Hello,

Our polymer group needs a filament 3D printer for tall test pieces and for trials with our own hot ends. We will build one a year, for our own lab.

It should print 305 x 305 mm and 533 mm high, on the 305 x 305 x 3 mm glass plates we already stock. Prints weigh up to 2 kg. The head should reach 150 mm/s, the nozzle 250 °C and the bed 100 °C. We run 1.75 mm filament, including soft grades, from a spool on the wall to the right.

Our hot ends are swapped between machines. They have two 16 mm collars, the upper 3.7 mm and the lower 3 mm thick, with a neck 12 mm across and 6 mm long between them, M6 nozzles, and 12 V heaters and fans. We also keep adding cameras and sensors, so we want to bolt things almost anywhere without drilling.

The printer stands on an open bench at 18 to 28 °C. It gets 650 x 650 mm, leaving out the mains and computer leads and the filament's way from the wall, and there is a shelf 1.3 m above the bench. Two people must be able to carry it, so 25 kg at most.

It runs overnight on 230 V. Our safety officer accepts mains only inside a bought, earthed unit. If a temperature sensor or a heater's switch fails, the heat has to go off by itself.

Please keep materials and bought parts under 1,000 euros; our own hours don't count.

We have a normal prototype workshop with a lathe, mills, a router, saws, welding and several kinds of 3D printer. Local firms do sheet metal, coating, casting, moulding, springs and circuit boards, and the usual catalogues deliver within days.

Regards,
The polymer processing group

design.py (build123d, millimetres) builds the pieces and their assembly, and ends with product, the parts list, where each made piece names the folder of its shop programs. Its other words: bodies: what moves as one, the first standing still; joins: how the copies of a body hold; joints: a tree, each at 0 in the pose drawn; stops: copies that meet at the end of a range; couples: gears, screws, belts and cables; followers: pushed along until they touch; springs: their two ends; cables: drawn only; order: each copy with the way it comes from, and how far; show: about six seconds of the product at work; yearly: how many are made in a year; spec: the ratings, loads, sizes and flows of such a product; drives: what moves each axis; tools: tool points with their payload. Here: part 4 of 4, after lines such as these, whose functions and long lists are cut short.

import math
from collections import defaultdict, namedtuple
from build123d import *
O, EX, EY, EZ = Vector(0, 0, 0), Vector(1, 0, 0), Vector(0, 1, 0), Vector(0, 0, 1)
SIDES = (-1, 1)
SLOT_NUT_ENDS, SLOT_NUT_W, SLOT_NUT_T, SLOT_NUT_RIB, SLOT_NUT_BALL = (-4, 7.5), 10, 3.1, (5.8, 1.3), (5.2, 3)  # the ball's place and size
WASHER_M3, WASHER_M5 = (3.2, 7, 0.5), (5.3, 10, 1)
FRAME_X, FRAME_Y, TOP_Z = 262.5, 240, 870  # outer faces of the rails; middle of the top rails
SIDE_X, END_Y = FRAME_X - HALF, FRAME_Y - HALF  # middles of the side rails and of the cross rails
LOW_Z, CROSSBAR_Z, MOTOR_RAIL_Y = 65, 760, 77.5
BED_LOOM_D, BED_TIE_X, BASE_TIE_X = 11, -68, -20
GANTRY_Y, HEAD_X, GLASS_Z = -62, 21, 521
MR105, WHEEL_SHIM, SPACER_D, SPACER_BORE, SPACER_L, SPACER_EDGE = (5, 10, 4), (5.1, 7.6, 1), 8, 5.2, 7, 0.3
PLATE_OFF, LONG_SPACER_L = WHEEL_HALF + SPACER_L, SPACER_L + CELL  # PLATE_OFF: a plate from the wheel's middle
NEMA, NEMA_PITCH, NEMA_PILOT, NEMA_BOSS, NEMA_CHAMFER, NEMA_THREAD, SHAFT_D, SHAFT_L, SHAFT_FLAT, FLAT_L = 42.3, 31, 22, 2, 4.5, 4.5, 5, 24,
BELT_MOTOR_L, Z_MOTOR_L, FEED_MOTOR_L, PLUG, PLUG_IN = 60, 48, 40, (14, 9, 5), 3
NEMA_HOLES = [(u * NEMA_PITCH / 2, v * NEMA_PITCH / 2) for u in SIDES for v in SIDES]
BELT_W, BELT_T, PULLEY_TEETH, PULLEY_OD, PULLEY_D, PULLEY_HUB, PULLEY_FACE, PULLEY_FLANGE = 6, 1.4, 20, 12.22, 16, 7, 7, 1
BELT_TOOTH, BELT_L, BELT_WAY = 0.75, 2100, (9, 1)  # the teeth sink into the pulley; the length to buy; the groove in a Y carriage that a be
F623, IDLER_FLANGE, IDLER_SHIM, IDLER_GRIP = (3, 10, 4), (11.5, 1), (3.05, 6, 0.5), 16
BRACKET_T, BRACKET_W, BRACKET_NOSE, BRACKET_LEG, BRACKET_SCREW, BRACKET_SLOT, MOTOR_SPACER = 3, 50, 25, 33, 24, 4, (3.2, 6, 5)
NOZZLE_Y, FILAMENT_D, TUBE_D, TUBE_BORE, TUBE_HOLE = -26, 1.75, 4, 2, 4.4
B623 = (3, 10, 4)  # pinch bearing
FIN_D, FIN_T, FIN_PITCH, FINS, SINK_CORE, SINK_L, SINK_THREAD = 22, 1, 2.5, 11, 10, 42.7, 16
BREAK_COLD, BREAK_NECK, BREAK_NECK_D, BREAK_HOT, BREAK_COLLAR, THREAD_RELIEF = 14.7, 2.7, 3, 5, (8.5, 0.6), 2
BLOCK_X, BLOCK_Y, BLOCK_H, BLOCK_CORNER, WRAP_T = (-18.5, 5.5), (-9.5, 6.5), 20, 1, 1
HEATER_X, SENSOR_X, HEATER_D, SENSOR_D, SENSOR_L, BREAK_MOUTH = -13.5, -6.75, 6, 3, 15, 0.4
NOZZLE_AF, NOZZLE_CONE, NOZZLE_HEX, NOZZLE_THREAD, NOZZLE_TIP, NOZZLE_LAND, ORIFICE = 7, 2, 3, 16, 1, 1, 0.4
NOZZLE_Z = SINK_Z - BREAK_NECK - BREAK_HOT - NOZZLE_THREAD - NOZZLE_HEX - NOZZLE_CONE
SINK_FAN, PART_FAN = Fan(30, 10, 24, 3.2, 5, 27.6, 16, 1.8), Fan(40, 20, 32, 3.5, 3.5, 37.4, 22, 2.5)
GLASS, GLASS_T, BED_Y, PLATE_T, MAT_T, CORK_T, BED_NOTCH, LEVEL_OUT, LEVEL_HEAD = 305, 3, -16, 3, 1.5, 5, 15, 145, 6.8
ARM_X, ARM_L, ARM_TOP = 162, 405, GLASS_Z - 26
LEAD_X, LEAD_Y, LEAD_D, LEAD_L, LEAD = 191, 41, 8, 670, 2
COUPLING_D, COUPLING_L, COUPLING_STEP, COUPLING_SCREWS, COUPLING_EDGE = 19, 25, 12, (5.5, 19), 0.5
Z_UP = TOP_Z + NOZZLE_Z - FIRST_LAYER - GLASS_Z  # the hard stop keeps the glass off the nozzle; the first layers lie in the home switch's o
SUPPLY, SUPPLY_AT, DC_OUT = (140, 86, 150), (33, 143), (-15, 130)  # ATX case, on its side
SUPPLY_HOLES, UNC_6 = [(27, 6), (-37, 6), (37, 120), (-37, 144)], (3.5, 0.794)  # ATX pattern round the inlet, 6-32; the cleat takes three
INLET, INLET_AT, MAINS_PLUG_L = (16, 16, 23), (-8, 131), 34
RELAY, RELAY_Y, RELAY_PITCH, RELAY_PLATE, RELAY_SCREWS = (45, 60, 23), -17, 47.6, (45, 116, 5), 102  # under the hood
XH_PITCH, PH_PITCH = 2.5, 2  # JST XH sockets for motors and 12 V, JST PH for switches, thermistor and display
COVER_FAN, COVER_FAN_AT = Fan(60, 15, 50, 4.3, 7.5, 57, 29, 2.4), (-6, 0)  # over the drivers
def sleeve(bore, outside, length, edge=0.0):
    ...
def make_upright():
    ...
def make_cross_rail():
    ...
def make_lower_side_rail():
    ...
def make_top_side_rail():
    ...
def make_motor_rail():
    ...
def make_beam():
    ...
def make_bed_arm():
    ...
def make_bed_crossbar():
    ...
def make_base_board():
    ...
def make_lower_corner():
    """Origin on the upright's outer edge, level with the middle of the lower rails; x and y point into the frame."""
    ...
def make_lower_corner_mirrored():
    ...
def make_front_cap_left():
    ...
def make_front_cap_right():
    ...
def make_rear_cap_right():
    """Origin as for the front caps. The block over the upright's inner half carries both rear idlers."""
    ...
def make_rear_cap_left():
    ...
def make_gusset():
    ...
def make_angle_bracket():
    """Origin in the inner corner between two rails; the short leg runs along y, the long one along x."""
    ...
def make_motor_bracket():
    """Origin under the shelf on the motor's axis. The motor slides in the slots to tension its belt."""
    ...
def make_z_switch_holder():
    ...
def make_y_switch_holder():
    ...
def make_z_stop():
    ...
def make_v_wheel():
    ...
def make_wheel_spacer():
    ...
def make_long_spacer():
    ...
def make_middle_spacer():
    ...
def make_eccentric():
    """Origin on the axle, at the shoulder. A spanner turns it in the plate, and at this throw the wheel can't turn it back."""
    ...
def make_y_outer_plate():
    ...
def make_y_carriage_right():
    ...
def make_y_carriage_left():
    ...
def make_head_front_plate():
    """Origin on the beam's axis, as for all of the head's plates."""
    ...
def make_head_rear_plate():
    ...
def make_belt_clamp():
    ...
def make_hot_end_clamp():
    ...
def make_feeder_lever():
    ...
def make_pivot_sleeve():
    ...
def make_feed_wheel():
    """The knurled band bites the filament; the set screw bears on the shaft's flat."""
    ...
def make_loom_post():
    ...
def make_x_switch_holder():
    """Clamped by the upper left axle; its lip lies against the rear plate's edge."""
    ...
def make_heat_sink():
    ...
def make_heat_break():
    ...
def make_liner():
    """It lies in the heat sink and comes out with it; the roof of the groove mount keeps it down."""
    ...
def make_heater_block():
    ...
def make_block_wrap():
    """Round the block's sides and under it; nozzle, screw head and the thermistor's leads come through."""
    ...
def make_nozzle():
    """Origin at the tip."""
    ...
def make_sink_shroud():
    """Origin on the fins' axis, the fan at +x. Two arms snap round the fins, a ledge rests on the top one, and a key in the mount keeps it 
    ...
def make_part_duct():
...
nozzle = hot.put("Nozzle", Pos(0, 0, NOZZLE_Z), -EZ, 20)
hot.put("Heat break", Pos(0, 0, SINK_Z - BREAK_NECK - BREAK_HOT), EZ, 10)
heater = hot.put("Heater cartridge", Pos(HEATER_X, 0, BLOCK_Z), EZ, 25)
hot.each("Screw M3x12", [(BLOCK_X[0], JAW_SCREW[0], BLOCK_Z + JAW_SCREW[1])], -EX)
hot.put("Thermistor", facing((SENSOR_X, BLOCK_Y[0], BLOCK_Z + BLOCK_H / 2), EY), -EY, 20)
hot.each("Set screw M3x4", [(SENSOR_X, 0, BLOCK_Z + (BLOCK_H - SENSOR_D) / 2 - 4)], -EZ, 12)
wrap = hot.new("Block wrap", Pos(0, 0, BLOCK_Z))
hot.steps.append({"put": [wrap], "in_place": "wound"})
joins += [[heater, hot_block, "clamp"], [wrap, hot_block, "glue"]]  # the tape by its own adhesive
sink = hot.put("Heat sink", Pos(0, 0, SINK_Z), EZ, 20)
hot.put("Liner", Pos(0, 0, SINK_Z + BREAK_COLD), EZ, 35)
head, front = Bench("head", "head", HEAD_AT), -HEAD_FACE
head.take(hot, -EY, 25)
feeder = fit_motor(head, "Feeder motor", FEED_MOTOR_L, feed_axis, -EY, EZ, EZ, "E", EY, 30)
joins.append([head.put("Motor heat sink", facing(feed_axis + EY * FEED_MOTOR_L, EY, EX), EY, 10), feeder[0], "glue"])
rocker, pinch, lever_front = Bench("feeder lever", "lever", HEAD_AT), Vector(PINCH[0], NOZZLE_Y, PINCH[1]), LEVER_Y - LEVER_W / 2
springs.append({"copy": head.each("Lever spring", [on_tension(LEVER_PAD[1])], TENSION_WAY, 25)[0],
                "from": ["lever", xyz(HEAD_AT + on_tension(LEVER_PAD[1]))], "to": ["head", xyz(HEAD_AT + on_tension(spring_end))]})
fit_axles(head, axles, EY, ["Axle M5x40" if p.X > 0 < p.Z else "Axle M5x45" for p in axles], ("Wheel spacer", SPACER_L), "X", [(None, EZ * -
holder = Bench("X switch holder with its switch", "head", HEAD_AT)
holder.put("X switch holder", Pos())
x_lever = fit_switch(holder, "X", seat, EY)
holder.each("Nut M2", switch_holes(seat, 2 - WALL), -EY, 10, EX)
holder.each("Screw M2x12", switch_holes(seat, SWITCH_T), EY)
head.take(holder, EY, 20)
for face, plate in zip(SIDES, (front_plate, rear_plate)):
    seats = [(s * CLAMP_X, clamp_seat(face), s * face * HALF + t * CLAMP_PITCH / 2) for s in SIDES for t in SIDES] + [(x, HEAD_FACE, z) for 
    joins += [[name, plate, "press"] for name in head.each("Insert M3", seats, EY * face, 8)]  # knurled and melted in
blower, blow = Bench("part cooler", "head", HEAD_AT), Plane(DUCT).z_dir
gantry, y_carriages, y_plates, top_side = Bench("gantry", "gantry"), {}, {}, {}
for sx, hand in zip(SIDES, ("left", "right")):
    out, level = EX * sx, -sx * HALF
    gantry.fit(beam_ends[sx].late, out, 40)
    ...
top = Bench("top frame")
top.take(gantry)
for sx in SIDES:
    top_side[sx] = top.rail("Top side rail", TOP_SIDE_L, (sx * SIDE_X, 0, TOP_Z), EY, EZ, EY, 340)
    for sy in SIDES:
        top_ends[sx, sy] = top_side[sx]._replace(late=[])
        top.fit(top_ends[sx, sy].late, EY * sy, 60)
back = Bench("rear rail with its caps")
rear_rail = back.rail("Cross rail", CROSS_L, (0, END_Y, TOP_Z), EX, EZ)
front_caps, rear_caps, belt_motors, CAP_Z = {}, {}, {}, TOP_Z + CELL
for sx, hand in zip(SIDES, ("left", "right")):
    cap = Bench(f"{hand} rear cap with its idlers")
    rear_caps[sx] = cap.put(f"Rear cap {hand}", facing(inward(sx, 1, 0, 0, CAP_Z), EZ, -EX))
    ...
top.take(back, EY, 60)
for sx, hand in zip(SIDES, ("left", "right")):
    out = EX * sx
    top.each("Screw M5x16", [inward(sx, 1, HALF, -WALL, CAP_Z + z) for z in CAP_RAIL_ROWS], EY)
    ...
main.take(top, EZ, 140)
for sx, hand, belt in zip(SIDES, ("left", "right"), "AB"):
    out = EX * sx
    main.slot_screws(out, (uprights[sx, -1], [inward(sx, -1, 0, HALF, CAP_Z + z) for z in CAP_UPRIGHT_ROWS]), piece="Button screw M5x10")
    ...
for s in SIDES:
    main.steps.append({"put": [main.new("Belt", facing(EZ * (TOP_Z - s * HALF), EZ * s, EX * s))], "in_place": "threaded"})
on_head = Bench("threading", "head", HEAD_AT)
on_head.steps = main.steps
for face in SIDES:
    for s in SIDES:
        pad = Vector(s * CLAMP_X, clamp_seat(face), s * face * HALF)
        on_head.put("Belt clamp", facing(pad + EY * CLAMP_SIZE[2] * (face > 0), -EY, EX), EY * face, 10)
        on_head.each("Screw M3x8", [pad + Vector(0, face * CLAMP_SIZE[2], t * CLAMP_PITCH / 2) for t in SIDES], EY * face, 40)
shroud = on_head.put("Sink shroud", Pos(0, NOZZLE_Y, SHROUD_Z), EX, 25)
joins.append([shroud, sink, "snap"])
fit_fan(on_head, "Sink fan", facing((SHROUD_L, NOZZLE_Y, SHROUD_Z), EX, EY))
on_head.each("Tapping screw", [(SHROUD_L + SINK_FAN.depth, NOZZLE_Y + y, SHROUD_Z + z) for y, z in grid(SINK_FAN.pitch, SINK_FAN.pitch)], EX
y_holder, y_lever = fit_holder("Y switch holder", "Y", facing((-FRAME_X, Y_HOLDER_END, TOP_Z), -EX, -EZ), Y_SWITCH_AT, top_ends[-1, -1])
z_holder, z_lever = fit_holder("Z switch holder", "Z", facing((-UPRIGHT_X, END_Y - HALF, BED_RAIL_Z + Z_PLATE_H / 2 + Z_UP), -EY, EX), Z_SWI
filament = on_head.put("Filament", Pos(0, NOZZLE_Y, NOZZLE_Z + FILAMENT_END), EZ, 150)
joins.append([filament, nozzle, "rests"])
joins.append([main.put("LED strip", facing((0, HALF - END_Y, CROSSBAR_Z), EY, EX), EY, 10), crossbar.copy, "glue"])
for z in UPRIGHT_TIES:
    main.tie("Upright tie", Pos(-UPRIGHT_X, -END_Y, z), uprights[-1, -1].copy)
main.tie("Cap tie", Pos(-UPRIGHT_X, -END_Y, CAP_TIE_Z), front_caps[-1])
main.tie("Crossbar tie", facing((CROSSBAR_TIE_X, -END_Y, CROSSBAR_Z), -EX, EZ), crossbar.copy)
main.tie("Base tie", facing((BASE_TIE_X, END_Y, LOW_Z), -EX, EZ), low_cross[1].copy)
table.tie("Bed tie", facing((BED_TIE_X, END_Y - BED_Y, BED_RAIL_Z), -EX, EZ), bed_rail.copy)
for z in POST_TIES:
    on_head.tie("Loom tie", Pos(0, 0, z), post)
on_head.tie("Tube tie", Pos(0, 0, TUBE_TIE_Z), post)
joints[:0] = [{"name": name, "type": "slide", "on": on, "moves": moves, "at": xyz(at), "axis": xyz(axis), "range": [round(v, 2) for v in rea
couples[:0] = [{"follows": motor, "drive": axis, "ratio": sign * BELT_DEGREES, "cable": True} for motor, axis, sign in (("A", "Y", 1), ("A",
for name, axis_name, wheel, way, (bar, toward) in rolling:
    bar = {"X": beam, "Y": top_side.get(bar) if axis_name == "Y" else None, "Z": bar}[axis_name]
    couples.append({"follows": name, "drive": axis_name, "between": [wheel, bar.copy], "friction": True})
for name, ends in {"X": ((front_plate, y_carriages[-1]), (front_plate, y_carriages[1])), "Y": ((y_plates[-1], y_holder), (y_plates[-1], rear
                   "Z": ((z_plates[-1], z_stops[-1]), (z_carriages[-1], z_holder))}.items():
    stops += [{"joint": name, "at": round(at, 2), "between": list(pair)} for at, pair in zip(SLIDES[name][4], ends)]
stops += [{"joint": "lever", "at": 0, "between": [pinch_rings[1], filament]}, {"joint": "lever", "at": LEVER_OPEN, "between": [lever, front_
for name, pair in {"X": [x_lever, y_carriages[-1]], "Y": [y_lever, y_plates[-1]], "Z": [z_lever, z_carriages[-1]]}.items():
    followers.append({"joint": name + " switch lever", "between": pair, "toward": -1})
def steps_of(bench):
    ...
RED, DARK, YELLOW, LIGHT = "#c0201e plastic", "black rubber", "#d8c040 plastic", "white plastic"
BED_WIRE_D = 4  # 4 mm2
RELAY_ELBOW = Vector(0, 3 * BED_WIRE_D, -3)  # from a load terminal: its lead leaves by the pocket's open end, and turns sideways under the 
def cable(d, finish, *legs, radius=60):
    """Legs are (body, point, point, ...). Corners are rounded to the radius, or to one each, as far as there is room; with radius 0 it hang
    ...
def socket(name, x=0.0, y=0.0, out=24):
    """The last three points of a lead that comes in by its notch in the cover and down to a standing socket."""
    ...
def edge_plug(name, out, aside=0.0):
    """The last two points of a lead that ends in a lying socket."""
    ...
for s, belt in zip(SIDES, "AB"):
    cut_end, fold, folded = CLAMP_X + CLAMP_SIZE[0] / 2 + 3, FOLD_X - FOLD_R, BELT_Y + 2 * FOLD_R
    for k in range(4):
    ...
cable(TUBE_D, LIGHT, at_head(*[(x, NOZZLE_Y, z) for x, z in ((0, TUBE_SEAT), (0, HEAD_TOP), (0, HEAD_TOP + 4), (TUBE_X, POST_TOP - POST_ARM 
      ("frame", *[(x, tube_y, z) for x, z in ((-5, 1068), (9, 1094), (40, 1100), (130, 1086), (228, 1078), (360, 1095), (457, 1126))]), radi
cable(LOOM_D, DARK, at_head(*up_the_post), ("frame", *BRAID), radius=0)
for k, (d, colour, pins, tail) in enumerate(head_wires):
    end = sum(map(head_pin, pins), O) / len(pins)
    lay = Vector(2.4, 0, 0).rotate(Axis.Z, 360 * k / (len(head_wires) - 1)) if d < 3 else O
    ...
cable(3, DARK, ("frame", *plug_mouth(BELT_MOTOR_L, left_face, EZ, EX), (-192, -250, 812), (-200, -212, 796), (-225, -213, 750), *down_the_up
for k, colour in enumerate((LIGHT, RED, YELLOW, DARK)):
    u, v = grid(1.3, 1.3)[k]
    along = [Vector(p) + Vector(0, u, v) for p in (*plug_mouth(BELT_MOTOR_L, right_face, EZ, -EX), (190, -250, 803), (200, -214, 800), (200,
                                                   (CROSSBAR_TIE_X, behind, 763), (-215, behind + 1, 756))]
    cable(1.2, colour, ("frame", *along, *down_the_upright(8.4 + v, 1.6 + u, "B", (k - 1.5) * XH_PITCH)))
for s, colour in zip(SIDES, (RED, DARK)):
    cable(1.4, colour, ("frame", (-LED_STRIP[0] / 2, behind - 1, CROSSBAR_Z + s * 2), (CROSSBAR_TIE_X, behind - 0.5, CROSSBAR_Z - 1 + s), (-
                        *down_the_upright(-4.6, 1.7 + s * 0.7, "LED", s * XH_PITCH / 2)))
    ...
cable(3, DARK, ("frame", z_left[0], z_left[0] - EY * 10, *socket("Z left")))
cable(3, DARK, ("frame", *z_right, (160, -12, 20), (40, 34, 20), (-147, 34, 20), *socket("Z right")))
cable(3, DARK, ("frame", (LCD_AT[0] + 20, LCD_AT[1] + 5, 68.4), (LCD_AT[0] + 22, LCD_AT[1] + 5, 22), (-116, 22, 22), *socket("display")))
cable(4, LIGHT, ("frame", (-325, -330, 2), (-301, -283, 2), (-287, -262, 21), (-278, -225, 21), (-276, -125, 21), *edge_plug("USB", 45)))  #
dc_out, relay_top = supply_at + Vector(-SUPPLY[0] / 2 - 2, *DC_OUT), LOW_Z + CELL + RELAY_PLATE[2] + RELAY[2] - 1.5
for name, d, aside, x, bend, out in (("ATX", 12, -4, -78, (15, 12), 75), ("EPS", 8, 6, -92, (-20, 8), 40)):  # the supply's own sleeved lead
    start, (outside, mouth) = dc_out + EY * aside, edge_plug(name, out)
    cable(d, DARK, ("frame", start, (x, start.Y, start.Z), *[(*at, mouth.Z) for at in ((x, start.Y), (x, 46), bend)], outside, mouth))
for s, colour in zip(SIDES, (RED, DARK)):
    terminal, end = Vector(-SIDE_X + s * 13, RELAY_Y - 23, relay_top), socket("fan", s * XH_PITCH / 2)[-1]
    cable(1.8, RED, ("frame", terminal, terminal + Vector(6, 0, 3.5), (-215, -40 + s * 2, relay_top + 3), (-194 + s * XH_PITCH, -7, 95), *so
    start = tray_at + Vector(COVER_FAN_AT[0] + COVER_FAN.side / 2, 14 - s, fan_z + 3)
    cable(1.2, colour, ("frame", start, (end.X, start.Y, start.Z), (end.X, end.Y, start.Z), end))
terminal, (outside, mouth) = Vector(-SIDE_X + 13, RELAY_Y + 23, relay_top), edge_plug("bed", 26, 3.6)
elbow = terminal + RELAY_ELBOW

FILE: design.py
cable(BED_WIRE_D, RED, ("frame", terminal, elbow, (-125, elbow.Y, elbow.Z), outside, mouth))

# The bed's wires hang in a braid behind its crossbar. Between its two ties it is 870 long, 170 more than the top of the travel takes; the slack lies behind the supply
mat_edge = Vector(0, BED_Y + GLASS / 2 - 12, GLASS_Z - GLASS_T - PLATE_T - MAT_T - 2)
bed_tie, base_tie = Vector(BED_TIE_X, END_Y, ARM_TOP + BED_LOOM_D / 2), Vector(BASE_TIE_X, FRAME_Y + BED_LOOM_D / 2, LOW_Z)
on_bed = [mat_edge + Vector(0, 22, -2), Vector(-22, 200, 510), bed_tie + EX * 10, bed_tie - EX * 8, Vector(-98, 248, 498), Vector(-112, 257, 462), Vector(-120, 258, 394)]
hanging = [*map(Vector, [(-139, 258, 305), (-133, 258, 202), (-110, 258, 136), (-72, 259, 80), (-15, 262, 38), (45, 264, 28), (100, 264, 30), (130, 260, 60), (95, 250, 88)]),
           base_tie + EX * 20, base_tie - EX * 8, Vector(-72, 246, 32), Vector(-100, 212, 24)]
cable(BED_LOOM_D, DARK, ("bed", *on_bed), ("frame", *hanging), radius=0)
terminal = Vector(-SIDE_X - 13, RELAY_Y + 23, relay_top)
elbow = terminal + RELAY_ELBOW
bed_wires = [(BED_WIRE_D, RED, (-1.4, -1.4, -1.4), [(-150, 150, 22), (-225, 50, 22), (-280, 25, 24), elbow - EX * 30, elbow, terminal]),
             (BED_WIRE_D, DARK, (1.4, 1.4, 1.4), [(-110, 170, 22), (-110, 52, 25), *edge_plug("bed", 36, -3.6)]),
             *[(1.2, LIGHT, (s * 0.7, -1.8, 1.8), [(-152 + s, 125, 20), (-131 + s, 16, 24), *socket("bed sensor", s * PH_PITCH / 2)]) for s in SIDES]]
for d, colour, place, tail in bed_wires:
    lay = Vector(place)
    cable(d, colour, ("bed", mat_edge + EX * lay.X * 4, *[p + lay for p in on_bed]), ("frame", *[p + lay for p in hanging], *tail), radius=[0] * len(on_bed + hanging) + [60] * len(tail))
cable(7, DARK, ("frame", inlet + EX * MAINS_PLUG_L, inlet + EX * 64, (175, 150, 24), (160, 205, 24), (135, 290, 24), (125, 330, 3.5), (115, 380, 3.5)))


if __name__ == "__main__":
    assembly = Compound(children=[
        *copies("Base board", make_base_board()),  # Base board
        *copies("Upright", make_upright()),  # Upright
        *copies("Cross rail", make_cross_rail()),  # Cross rail
        *copies("Lower side rail", make_lower_side_rail()),  # Lower side rail
        *copies("Top side rail", make_top_side_rail()),  # Top side rail
        *copies("Motor rail", make_motor_rail()),  # Motor rail
        *copies("Lower corner", make_lower_corner()),  # Lower corner
        *copies("Lower corner mirrored", make_lower_corner_mirrored()),  # Lower corner mirrored
        *copies("Front cap left", make_front_cap_left()),  # Front cap left
        *copies("Front cap right", make_front_cap_right()),  # Front cap right
        *copies("Rear cap left", make_rear_cap_left()),  # Rear cap left
        *copies("Rear cap right", make_rear_cap_right()),  # Rear cap right
        *copies("Front gusset", make_gusset()),  # Front gusset
        *copies("Bed gusset", make_gusset()),  # Bed gusset
        *copies("Angle bracket", make_angle_bracket()),  # Angle bracket
        *copies("Motor bracket", make_motor_bracket()),  # Motor bracket
        *copies("Y switch holder", make_y_switch_holder()),  # Y switch holder
        *copies("Z switch holder", make_z_switch_holder()),  # Z switch holder
        *copies("Z stop", make_z_stop()),  # Z stop
        *copies("V wheel", make_v_wheel()),  # V wheel
        *copies("Wheel spacer", make_wheel_spacer()),  # Wheel spacer
        *copies("Long spacer", make_long_spacer()),  # Long spacer
        *copies("Middle spacer", make_middle_spacer()),  # Middle spacer
        *copies("Eccentric", make_eccentric()),  # Eccentric
        *copies("Beam", make_beam()),  # Beam
        *copies("Y carriage left", make_y_carriage_left()),  # Y carriage left
        *copies("Y carriage right", make_y_carriage_right()),  # Y carriage right
        *copies("Y outer plate", make_y_outer_plate()),  # Y outer plate
        *copies("Head front plate", make_head_front_plate()),  # Head front plate
        *copies("Head rear plate", make_head_rear_plate()),  # Head rear plate
        *copies("Belt clamp", make_belt_clamp()),  # Belt clamp
        *copies("Hot end clamp", make_hot_end_clamp()),  # Hot end clamp
        *copies("Feeder lever", make_feeder_lever()),  # Feeder lever
        *copies("Pivot sleeve", make_pivot_sleeve()),  # Pivot sleeve
        *copies("Feed wheel", make_feed_wheel()),  # Feed wheel
        *copies("Lever spring", make_lever_spring()),  # Lever spring
        *copies("Loom post", make_loom_post()),  # Loom post
        *copies("X switch holder", make_x_switch_holder()),  # X switch holder
        *copies("Heat sink", make_heat_sink()),  # Heat sink
        *copies("Heat break", make_heat_break()),  # Heat break
        *copies("Heater block", make_heater_block()),  # Heater block
        *copies("Block wrap", make_block_wrap()),  # Block wrap
        *copies("Nozzle", make_nozzle()),  # Nozzle
        *copies("Sink shroud", make_sink_shroud()),  # Sink shroud
        *copies("Part duct", make_part_duct()),  # Part duct
        *copies("Bed crossbar", make_bed_crossbar()),  # Bed crossbar
        *copies("Bed arm", make_bed_arm()),  # Bed arm
        *copies("Z carriage", make_z_carriage()),  # Z carriage
        *copies("Z outer plate", make_z_outer_plate()),  # Z outer plate
        *copies("Nut bracket", make_nut_bracket()),  # Nut bracket
        *copies("Levelling bracket", make_levelling_bracket()),  # Levelling bracket
        *copies("Bed spring", make_bed_spring()),  # Bed spring
        *copies("Bed plate", make_bed_plate()),  # Bed plate
        *copies("Cork sheet", make_cork_sheet()),  # Cork sheet
        *copies("Z motor mount", make_z_motor_mount()),  # Z motor mount
        *copies("Coupling", make_coupling()),  # Coupling
        *copies("Supply cleat", make_supply_cleat()),  # Supply cleat
        *copies("Relay plate", make_relay_plate()),  # Relay plate
        *copies("Relay hood", make_relay_hood()),  # Relay hood
        *copies("Display plate", make_display_plate()),  # Display plate
        *copies("Controller tray", make_controller_tray()),  # Controller tray
        *copies("Controller cover", make_controller_cover()),  # Controller cover
        *copies("Controller board", make_controller_board()),  # Controller board
        *copies("Belt motor", stepper_case(BELT_MOTOR_L)),  # Belt motor
        *copies("Belt motor shaft", make_stepper_shaft()),  # Belt motor shaft
        *copies("Z motor", stepper_case(Z_MOTOR_L)),  # Z motor
        *copies("Z motor shaft", make_stepper_shaft()),  # Z motor shaft
        *copies("Feeder motor", stepper_case(FEED_MOTOR_L)),  # Feeder motor
        *copies("Feeder motor shaft", make_stepper_shaft()),  # Feeder motor shaft
        *copies("Motor plug", make_motor_plug()),  # Motor plug
        *copies("Motor heat sink", make_motor_heat_sink()),  # Motor heat sink
        *copies("Pulley", make_pulley()),  # Pulley
        *copies("Belt", make_belt()),  # Belt
        *copies("Lead screw", make_lead_screw()),  # Lead screw
        *copies("Lead nut", make_lead_nut()),  # Lead nut
        *copies("Switch lever", make_switch_lever()),  # Switch lever
        *copies("Liner", make_liner()),  # Liner
        *copies("Filament", make_filament()),  # Filament
        *copies("Glass", make_glass()),  # Glass
        *copies("Glass stop", make_glass_stop()),  # Glass stop
        *copies("Display", make_display()),  # Display
        *copies("LED strip", make_led_strip()),  # LED strip
        *copies("Upright tie", make_upright_tie()),  # Upright tie
        *copies("Cap tie", make_cap_tie()),  # Cap tie
        *copies("Crossbar tie", make_crossbar_tie()),  # Crossbar tie
        *copies("Bed tie", make_bed_tie()),  # Bed tie
        *copies("Base tie", make_base_tie()),  # Base tie
        *copies("Thrust bearing seat", make_thrust_bearing_seat()),  # Thrust bearing seat
        *copies("Thrust bearing race", make_thrust_bearing_race()),  # Thrust bearing race
        *copies("Loom tie", make_loom_tie()),  # Loom tie
        *copies("Tube tie", make_tube_tie()),  # Tube tie
        *copies("Slot nut", make_slot_nut()),  # Slot nut
        *copies("Wing nut", make_wing_nut()),  # Wing nut
        *copies("Switch", make_switch_case()),  # Switch
        *copies("Power supply", make_supply()),  # Power supply
        *copies("Bed relay", make_relay()),  # Bed relay
        *copies("Heater mat", bed_pad(MAT_T)),  # Heater mat
        *copies("Heater cartridge", cartridge(HEATER_D, BLOCK_H)),  # Heater cartridge
        *copies("Thermistor", cartridge(SENSOR_D, SENSOR_L)),  # Thermistor
        *copies("Sink fan", fan_frame(SINK_FAN)),  # Sink fan
        *copies("Sink fan rotor", fan_rotor(SINK_FAN)),  # Sink fan rotor
        *copies("Part fan", fan_frame(PART_FAN)),  # Part fan
        *copies("Part fan rotor", fan_rotor(PART_FAN)),  # Part fan rotor
        *copies("Controller fan", fan_frame(COVER_FAN)),  # Controller fan
        *copies("Controller fan rotor", fan_rotor(COVER_FAN)),  # Controller fan rotor
        *copies("Wheel bearing inner ring", inner_ring(MR105)),  # Wheel bearing inner ring
        *copies("Wheel bearing outer ring", outer_ring(MR105)),  # Wheel bearing outer ring
        *copies("Idler bearing inner ring", inner_ring(F623)),  # Idler bearing inner ring
        *copies("Idler bearing outer ring", outer_ring(F623, IDLER_FLANGE)),  # Idler bearing outer ring
        *copies("Pinch bearing inner ring", inner_ring(B623)),  # Pinch bearing inner ring
        *copies("Pinch bearing outer ring", outer_ring(B623)),  # Pinch bearing outer ring
        *copies("Shim", sleeve(*IDLER_SHIM)),  # Shim
        *copies("Wheel shim", sleeve(*WHEEL_SHIM)),  # Wheel shim
        *copies("Motor spacer", sleeve(*MOTOR_SPACER)),  # Motor spacer
        *copies("Washer M3", sleeve(*WASHER_M3)),  # Washer M3
        *copies("Washer M5", sleeve(*WASHER_M5)),  # Washer M5
        *copies("Joining strip", make_joining_strip()),  # Joining strip
        *copies("Insert M3", make_insert()),  # Insert M3
        *copies("Screw M2x12", cap_screw(2, 12)),  # Screw M2x12
        *copies("Screw M2x16", cap_screw(2, 16)),  # Screw M2x16
        *copies("Screw M3x8", cap_screw(3, 8)),  # Screw M3x8
        *copies("Screw M3x12", cap_screw(3, 12)),  # Screw M3x12
        *copies("Screw M3x14", cap_screw(3, 14)),  # Screw M3x14
        *copies("Screw M3x20", cap_screw(3, 20)),  # Screw M3x20
        *copies("Screw M3x25", cap_screw(3, 25)),  # Screw M3x25
        *copies("Screw M3x30", cap_screw(3, 30)),  # Screw M3x30
        *copies("Screw M3x50", cap_screw(3, 50)),  # Screw M3x50
        *copies("Screw M5x8", cap_screw(5, 8)),  # Screw M5x8
        *copies("Screw M5x10", cap_screw(5, 10)),  # Screw M5x10
        *copies("Screw M5x12", cap_screw(5, 12)),  # Screw M5x12
        *copies("Screw M5x16", cap_screw(5, 16)),  # Screw M5x16
        *copies("Button screw M4x8", button_screw(4, 8)),  # Button screw M4x8
        *copies("Button screw M5x10", button_screw(5, 10)),  # Button screw M5x10
        *copies("Button screw M5x16", button_screw(5, 16)),  # Button screw M5x16
        *copies("Button screw M5x35", button_screw(5, 35)),  # Button screw M5x35
        *copies("Axle M5x40", button_screw(5, 40)),  # Axle M5x40
        *copies("Axle M5x45", button_screw(5, 45)),  # Axle M5x45
        *copies("Axle M5x65", button_screw(5, 65)),  # Axle M5x65
        *copies("Set screw M3x4", set_screw(3, 4)),  # Set screw M3x4
        *copies("Set screw M4x5", set_screw(4, 5)),  # Set screw M4x5
        *copies("Tension screw", cap_screw(3, 40)),  # Tension screw
        *copies("Mains plug", make_mains_plug()),  # Mains plug
        *copies("Levelling screw", countersunk_screw(3, 40, 6.7)),  # Levelling screw
        *copies("Wood screw", countersunk_screw(4, 16, 8, 4)),  # Wood screw
        *copies("Board screw", countersunk_screw(4, 35, 8, 4)),  # Board screw
        *copies("Supply screw", cap_screw(UNC_6[0], 9.5)),  # Supply screw
        *copies("Tapping screw", tapping_screw(16)),  # Tapping screw
        *copies("Nut M2", nut(2)),  # Nut M2
        *copies("Nut M3", nut(3)),  # Nut M3
        *copies("Lock nut M3", nut(3, 1.6)),  # Lock nut M3
        *copies("Lock nut M5", nut(5, 1.5)),  # Lock nut M5
    ])

GREY, BLUE, NAVY, WHITE, PALE, CYAN, BLACK = "#8f8a6e plastic", "#1c2a9e plastic", "#161c55 plastic", "#ecebe6 plastic", "#b9b6ad plastic", "#2a9fd6 plastic", "black plastic"


def made(name, material, finish, folder=None, **more):
    return {name: {"folder": folder or name.lower().replace(" ", "_"), "material": material, "finish": finish, **more}}


def bought(name, sold_as, material, finish, grams, **more):
    return {name: {"bought": sold_as, "material": material, "finish": finish, "grams": grams, **more}}


def thread(d, pitch, start, end, male=False):
    return {"male": male, "d": d, "pitch": pitch, "from": xyz(start), "to": xyz(end)}


def stepper(name, length, torque, amps, grams):
    sold_as = f"stepper motor NEMA 17 with a socket, {length} long, D shaft 5, {torque} N m at {amps} A"
    return (bought(name, sold_as, "steel", "black paint", grams - 5, threads=[thread(3, 0.5, (x, y, 0), (x, y, -NEMA_THREAD)) for x, y in NEMA_HOLES])
            | bought(name + " shaft", sold_as, "steel", "steel", 5))


def unit(names, sold_as, materials, grams):
    """The fixed and the moving part of one bought unit; its plastic is black."""
    return {name: bought(name, sold_as, material, BLACK if material == "plastic" else material, mass)[name] for name, material, mass in zip(names, materials, grams)}


RAILS = ["Upright", "Cross rail", "Lower side rail", "Top side rail", "Motor rail", "Beam", "Bed arm", "Bed crossbar"]
PRINTED = {("PLA", GREY): ["Lower corner", "Lower corner mirrored", "Front cap left", "Front cap right", "Rear cap left", "Rear cap right",
                           "Y carriage left", "Y carriage right", "Y outer plate", "Controller tray"],
           ("PLA", BLUE): ["Z carriage", "Z outer plate", "Z switch holder", "Z stop", "Supply cleat"], ("PLA", NAVY): ["Y switch holder"], ("PETG", CYAN): ["Display plate"],
           ("PETG", PALE): ["Nut bracket", "Levelling bracket"], ("PETG", WHITE): ["Relay hood", "Belt clamp"], ("PETG", GREY): ["X switch holder", "Angle bracket", "Controller cover"],
           ("PETG", BLUE): ["Z motor mount", "Head rear plate", "Feeder lever", "Loom post"],
           ("ABS", WHITE): ["Head front plate", "Part duct"], ("ABS", BLUE): ["Hot end clamp", "Sink shroud"]}
STANDARD = {**{f"Screw {size}": f"ISO4762 {size}" for size in "M2x12 M2x16 M3x8 M3x12 M3x14 M3x20 M3x25 M3x30 M3x50 M5x8 M5x10 M5x12 M5x16".split()},
            **{f"Button screw {size}": f"ISO7380 {size}" for size in ("M4x8", "M5x10", "M5x16", "M5x35")}, **{f"Set screw {size}": f"ISO4026 {size}" for size in ("M3x4", "M4x5")},
            "Tapping screw": "TAPPING 2.9x16", "Wood screw": "WOOD 4x16", "Board screw": "WOOD 4x35", "Nut M2": "ISO4032 M2", "Nut M3": "ISO4032 M3",
            "Lock nut M3": "ISO10511 M3", "Lock nut M5": "ISO7040 M5", "Wing nut": "DIN315 M3", "Washer M3": "ISO7089 M3", "Washer M5": "ISO7089 M5",
            "Insert M3": "INSERT M3x4", "Pinch bearing inner ring": "BEARING 623", "Pinch bearing outer ring": "BEARING 623"}
ALUMINIUM, TIE = "aluminium 6061-T6", "cable tie 3.6 x 300, nylon, 180 N"
cold_end = BREAK_HOT + BREAK_NECK

pieces = {name: {"bought": sold_as} for name, sold_as in STANDARD.items()}
pieces |= {f"Axle {size}": {"bought": f"ISO7380 {size}", "finish": "blackened steel"} for size in ("M5x40", "M5x45")}
pieces |= bought("Axle M5x65", "low-profile socket screw M5 x 65 for V-slot wheels", "steel", "blackened steel", 11, threads=[thread(5, 0.8, EZ * -40, EZ * -65, True)])
pieces |= bought("Tension screw", "socket cap screw M3 x 40, fully threaded", "steel", "blackened steel", 2.5, threads=[thread(3, 0.5, O, EZ * -40, True)])
pieces |= bought("Levelling screw", "countersunk socket screw M3 x 40, fully threaded", "steel", "zinc steel", 2.2, threads=[thread(3, 0.5, EZ * -2, EZ * -40, True)])
pieces |= bought("Supply screw", "socket cap screw 6-32 UNC x 3/8", "steel", "blackened steel", 1.2, threads=[thread(*UNC_6, O, EZ * -9.5, True)])
for name in STANDARD:
    if name.startswith(("Screw M2", "Screw M3", "Screw M5x10", "Screw M5x16", "Button screw M5")):
        pieces[name]["finish"] = "zinc steel"
for name in RAILS:
    pieces |= made(name, "aluminium 6063-T6", "aluminium")
for (material, finish), names in PRINTED.items():
    for name in names:
        pieces |= made(name, material, finish)
for name, length, grams in (("Wheel spacer", SPACER_L, 0.5), ("Middle spacer", LONG_SPACER_L - SPACER_L, 1.6), ("Long spacer", LONG_SPACER_L, 2.1)):
    pieces |= bought(name, f"aluminium round spacer M5 x {length}, plain, outside {SPACER_D}", "aluminium", "aluminium", grams)
for name in ("Upright tie", "Cap tie", "Crossbar tie", "Bed tie", "Base tie", "Loom tie", "Tube tie"):
    pieces |= bought(name, TIE, "nylon", BLACK, 1, flexible=True)
pieces |= (
    made("Base board", "plywood", "pine") | made("Front gusset", "PLA", GREY, "gusset") | made("Bed gusset", "PLA", PALE, "gusset")
    | made("Motor bracket", "mild steel S235", "black paint") | made("Bed plate", ALUMINIUM, "aluminium") | made("Cork sheet", "cork", "cork")
    | made("Relay plate", ALUMINIUM, "black paint") | made("Pivot sleeve", "brass C360", "brass") | made("Feed wheel", "brass C360", "brass")
    | made("Lever spring", "spring steel", "steel") | made("Bed spring", "spring steel", "steel") | made("Controller board", "FR4", "red plastic")
    | made("Heat sink", ALUMINIUM, "aluminium", threads=[thread(7, 1, O, EZ * SINK_THREAD)])
    | made("Heat break", "stainless steel 303", "steel", threads=[thread(6, 1, O, EZ * BREAK_HOT, True), thread(7, 1, EZ * (cold_end + THREAD_RELIEF), EZ * (cold_end + BREAK_COLD), True)])
    | made("Heater block", ALUMINIUM, "aluminium", threads=[thread(6, 1, O, EZ * BLOCK_H)]) | made("Liner", "PTFE", WHITE)
    | bought("Block wrap", "glass fibre tape 1 thick, faced with polyimide, self-adhesive, 260 C", "glass fibre cloth", "#d98a3a plastic", 2, flexible=True)
    | bought("V wheel", "mini V wheel 15.3 x 8.8 for V-slot rail", "acetal (POM)", BLACK, 1.2)
    | bought("Eccentric", "eccentric spacer for V wheels, 6 long, 8 across flats, bore 5", "stainless steel", "steel", 2)
    | bought("Joining strip", "joining strip for V-slot rail, two holes at 20, 40 x 18 x 4", "aluminium", "aluminium", 7)
    | bought("Belt", f"timing belt GT2, {BELT_W} wide, open, {BELT_L} long", "rubber", DARK, 16, flexible=True)
    | bought("Coupling", "rigid shaft coupling 19 x 25, bores 5 and 8, tapped for two M4 set screws", "aluminium", "aluminium", 16,
             threads=[thread(4, 0.7, (0, COUPLING_D / 2, z), (0, bore / 2, z)) for z, bore in zip(COUPLING_SCREWS, (SHAFT_D, LEAD_D))])
    | bought("Nozzle", "printer nozzle 0.4 for 1.75 filament, M6, 21 long", "brass", "brass", 4, threads=[thread(6, 1, EZ * (NOZZLE_CONE + NOZZLE_HEX + THREAD_RELIEF), EZ * (NOZZLE_CONE + NOZZLE_HEX + NOZZLE_THREAD), True)])
    | stepper("Belt motor", BELT_MOTOR_L, 0.65, 2.1, 480) | stepper("Z motor", Z_MOTOR_L, 0.55, 2, 366) | stepper("Feeder motor", FEED_MOTOR_L, 0.42, 1.7, 280)
    | bought("Motor plug", "JST PH plug, 6 way", "nylon", WHITE, 1) | bought("Motor heat sink", "heat sink 40 x 40 x 11, self-adhesive", "aluminium", "black paint", 24)
    | bought("Slot nut", "T-slot nut for V-slot rail 20, M5, with a sprung ball, steel", "steel", "zinc steel", 2.7, threads=[thread(5, 0.8, EZ * SLOT_NUT_RIB[1], EZ * -SLOT_NUT_T)])
    | bought("Pulley", "timing pulley GT2, 20 teeth, 6 mm belt, bore 5", "aluminium", "aluminium", 6,
             threads=[thread(3, 0.5, way * PULLEY_D / 2 + EZ * PULLEY_HUB / 2, way * SHAFT_D / 2 + EZ * PULLEY_HUB / 2) for way in (EX, EY)])
    | unit(["Lead screw", "Lead nut"], f"lead screw Tr8 x {LEAD}, {LEAD_L} long, with brass flange nut", ["steel", "brass"], [215, 12])
    | unit(["Wheel bearing inner ring", "Wheel bearing outer ring"], "ball bearing MR105ZZ, 5 x 10 x 4", ["steel"] * 2, [0.4, 0.9])
    | unit(["Idler bearing inner ring", "Idler bearing outer ring"], "flanged ball bearing F623ZZ, 3 x 10 x 4", ["steel"] * 2, [0.4, 1.4])
    | unit(["Thrust bearing seat", "Thrust bearing race"], "thrust ball bearing F5-12M, 5 x 12 x 4", ["steel"] * 2, [0.7, 1.3])
    | unit(["Switch", "Switch lever"], "lever microswitch SS-5GL, 20 x 10, 5 A", ["plastic", "steel"], [2, 0.2])
    | unit(["Sink fan", "Sink fan rotor"], "axial fan 30 x 30 x 10, 12 V, 7 m3/h", ["plastic"] * 2, [5, 3])
    | unit(["Part fan", "Part fan rotor"], "axial fan 40 x 40 x 20, 12 V, 15 m3/h", ["plastic"] * 2, [16, 11])
    | unit(["Controller fan", "Controller fan rotor"], "axial fan 60 x 60 x 15, 12 V, 28 m3/h", ["plastic"] * 2, [24, 17])
    | bought("Shim", "shim ring 3 x 6 x 0.5, steel, DIN 988", "steel", "steel", 0.1) | bought("Wheel shim", "precision shim 5 x 7.6 x 1, steel", "steel", "steel", 0.2)
    | bought("Motor spacer", "aluminium round spacer M3 x 5, plain, outside 6", "aluminium", "aluminium", 0.3)
    | bought("Heater cartridge", "cartridge heater 6 x 20, 12 V 40 W", "stainless steel", "steel", 4)
    | bought("Thermistor", "thermistor cartridge 3 x 15, NTC 100 k", "brass", "brass", 1)
    | bought("Filament", "PLA filament 1.75", "PLA", WHITE, 0.4)
    | bought("Glass", "borosilicate glass 305 x 305 x 3", "glass", "#f1eef0 plastic", 625)
    | bought("Heater mat", "silicone heater mat 305 x 305, 12 V 250 W, self-adhesive, with thermistor and thermal fuse", "silicone", "#c8502a plastic", 210)
    | made("Glass stop", "spring steel", "steel")
    | bought("Power supply", "ATX power supply 230 V, 12 V 38 A, earthed case, with inlet, switch, fuse, short-circuit protection, fan, and sleeved 24-pin and 8-pin leads", "steel", "black paint", 1600,
             threads=[thread(*UNC_6, (SUPPLY[0] / 2, y, z), (SUPPLY[0] / 2 - 6, y, z)) for y, z in SUPPLY_HOLES])
    | bought("Mains plug", "IEC C13 plug, moulded on its earthed cord with a strain relief", "plastic", BLACK, 18)
    | bought("Bed relay", "DC solid state relay 40 A, MOSFET of 10 milliohm, 5 to 60 V, control 3 to 32 V", "plastic", BLACK, 110)
    | bought("Display", "LCD module with I2C backpack 1602, 16 x 2, 80 x 36, 5 V", "FR4", "#10243a plastic", 35)
    | bought("LED strip", "LED strip 12 V 4 W, 300 long, self-adhesive", "plastic", WHITE, 6))

product = {
    "name": "Redux CoreXY 3D printer",
    "yearly": 1,
    "pieces": pieces,

    "bodies": {"frame": [], **{name: members for name, members in bodies.items() if name != "frame"}},
    "joins": joins,
    "joints": joints,
    "stops": stops,
    "couples": couples,
    "followers": followers,
    "springs": springs,
    # At 1.3 A the belt motors hold 0.40 N m and the feeder 0.32, and at 0.5 A the Z motors 0.14; rated is half of that, and 26 N a belt at most.
    # X and Y each have the pull of both belts, though each entry names one motor
    "drives": [{"joint": "X", "by": belt_motors["A"], "rated": 50, "peak": 100, "speed": 150, "with": "Y"},
               {"joint": "Y", "by": belt_motors["B"], "rated": 50, "peak": 100, "speed": 150, "with": "X"},
               *[{"joint": "Z", "by": z_motors[sx], "rated": 80, "peak": 160, "speed": 10} for sx in SIDES],
               {"joint": "E", "by": feeder, "rated": 0.16, "peak": 0.32, "speed": 550}],
    "tools": [{"on": nozzle, "at": xyz(HEAD_AT + Vector(0, NOZZLE_Y, NOZZLE_Z)), "payload_kg": 0}, {"on": glass, "at": [0, BED_Y, GLASS_Z], "payload_kg": 2}],
    # Mains, 230 V: the cord plugs into the supply, whose switch cuts everything and whose case is earthed. No other part carries mains.
    # 12 V, 38 A from the supply, by its own 24-pin (ATX) and 8-pin (EPS) plugs, six leads a pole at 5 A each, to the controller under its cover. There it parts:
    # 21 A through a 30 A fuse, an XT60 plug and the relay to the heater mat and its thermal fuse, and 7 A through a 10 A fuse to everything else.
    # 5 V, 0.1 A from the controller's regulator, or from the supply's standby lead while 12 V is off: processor, USB bridge, display, the drivers' logic, switches and thermistors.
    # Five A4988 modules at 1.3 A, but 0.5 A for Z, under the controller's fan, drive motors A, B, Z left, Z right (one step signal for both) and the feeder, each by a four-core lead.
    # MOSFETs switch the heater cartridge (3.4 A), the part fan, the relay's input and the LED strip; the sink's fan and the controller's run whenever 12 V is on.
    # The head's braid holds feeder, cartridge, thermistor, both fans and the X switch; the bed's holds the mat and its thermistor.
    # The Y and Z switches and the display have leads of their own. There are no brakes or encoders.
    # Signal leads end in JST PH plugs, motors and 12 V in JST XH, and the relay alone has three ways: no signal lead fits a power socket, and the relay fits no other output.
    # A TVS array guards the USB lines at their socket.
    # 12 V is on only while the processor holds the supply's PS_ON lead down. It lets go when a thermistor stops following its heater, as with a MOSFET that has
    # failed short, at the computer's emergency stop, and when its watchdog resets it; that cuts both heaters and all five drives.
    "cables": cables,
    "order": [{"group": bench.name, "steps": steps_of(bench)} for bench in groups] + steps_of(main),
    "show": [{"move": {"Z": round(Z_UP - 0.1, 2), "X": -100, "Y": 0}, "seconds": 1.4},
             {"move": {"X": 100, "E": -200}, "seconds": 0.9, "steady": True},
             {"move": {"Y": 170, "E": -370}, "seconds": 0.8, "steady": True},
             {"move": {"X": -100, "E": -570}, "seconds": 0.9, "steady": True},
             {"move": {"Y": 0, "E": -740}, "seconds": 0.8, "steady": True},
             {"move": {"Z": -100, "X": 0}, "seconds": 1.5}],
    "spec": {"grams": 19000,  # estimated: 16 kg of printer and 3 kg of base board
             "volts": 230, "watts": 400, "hot": {mat: 100, heater: 250}},
}
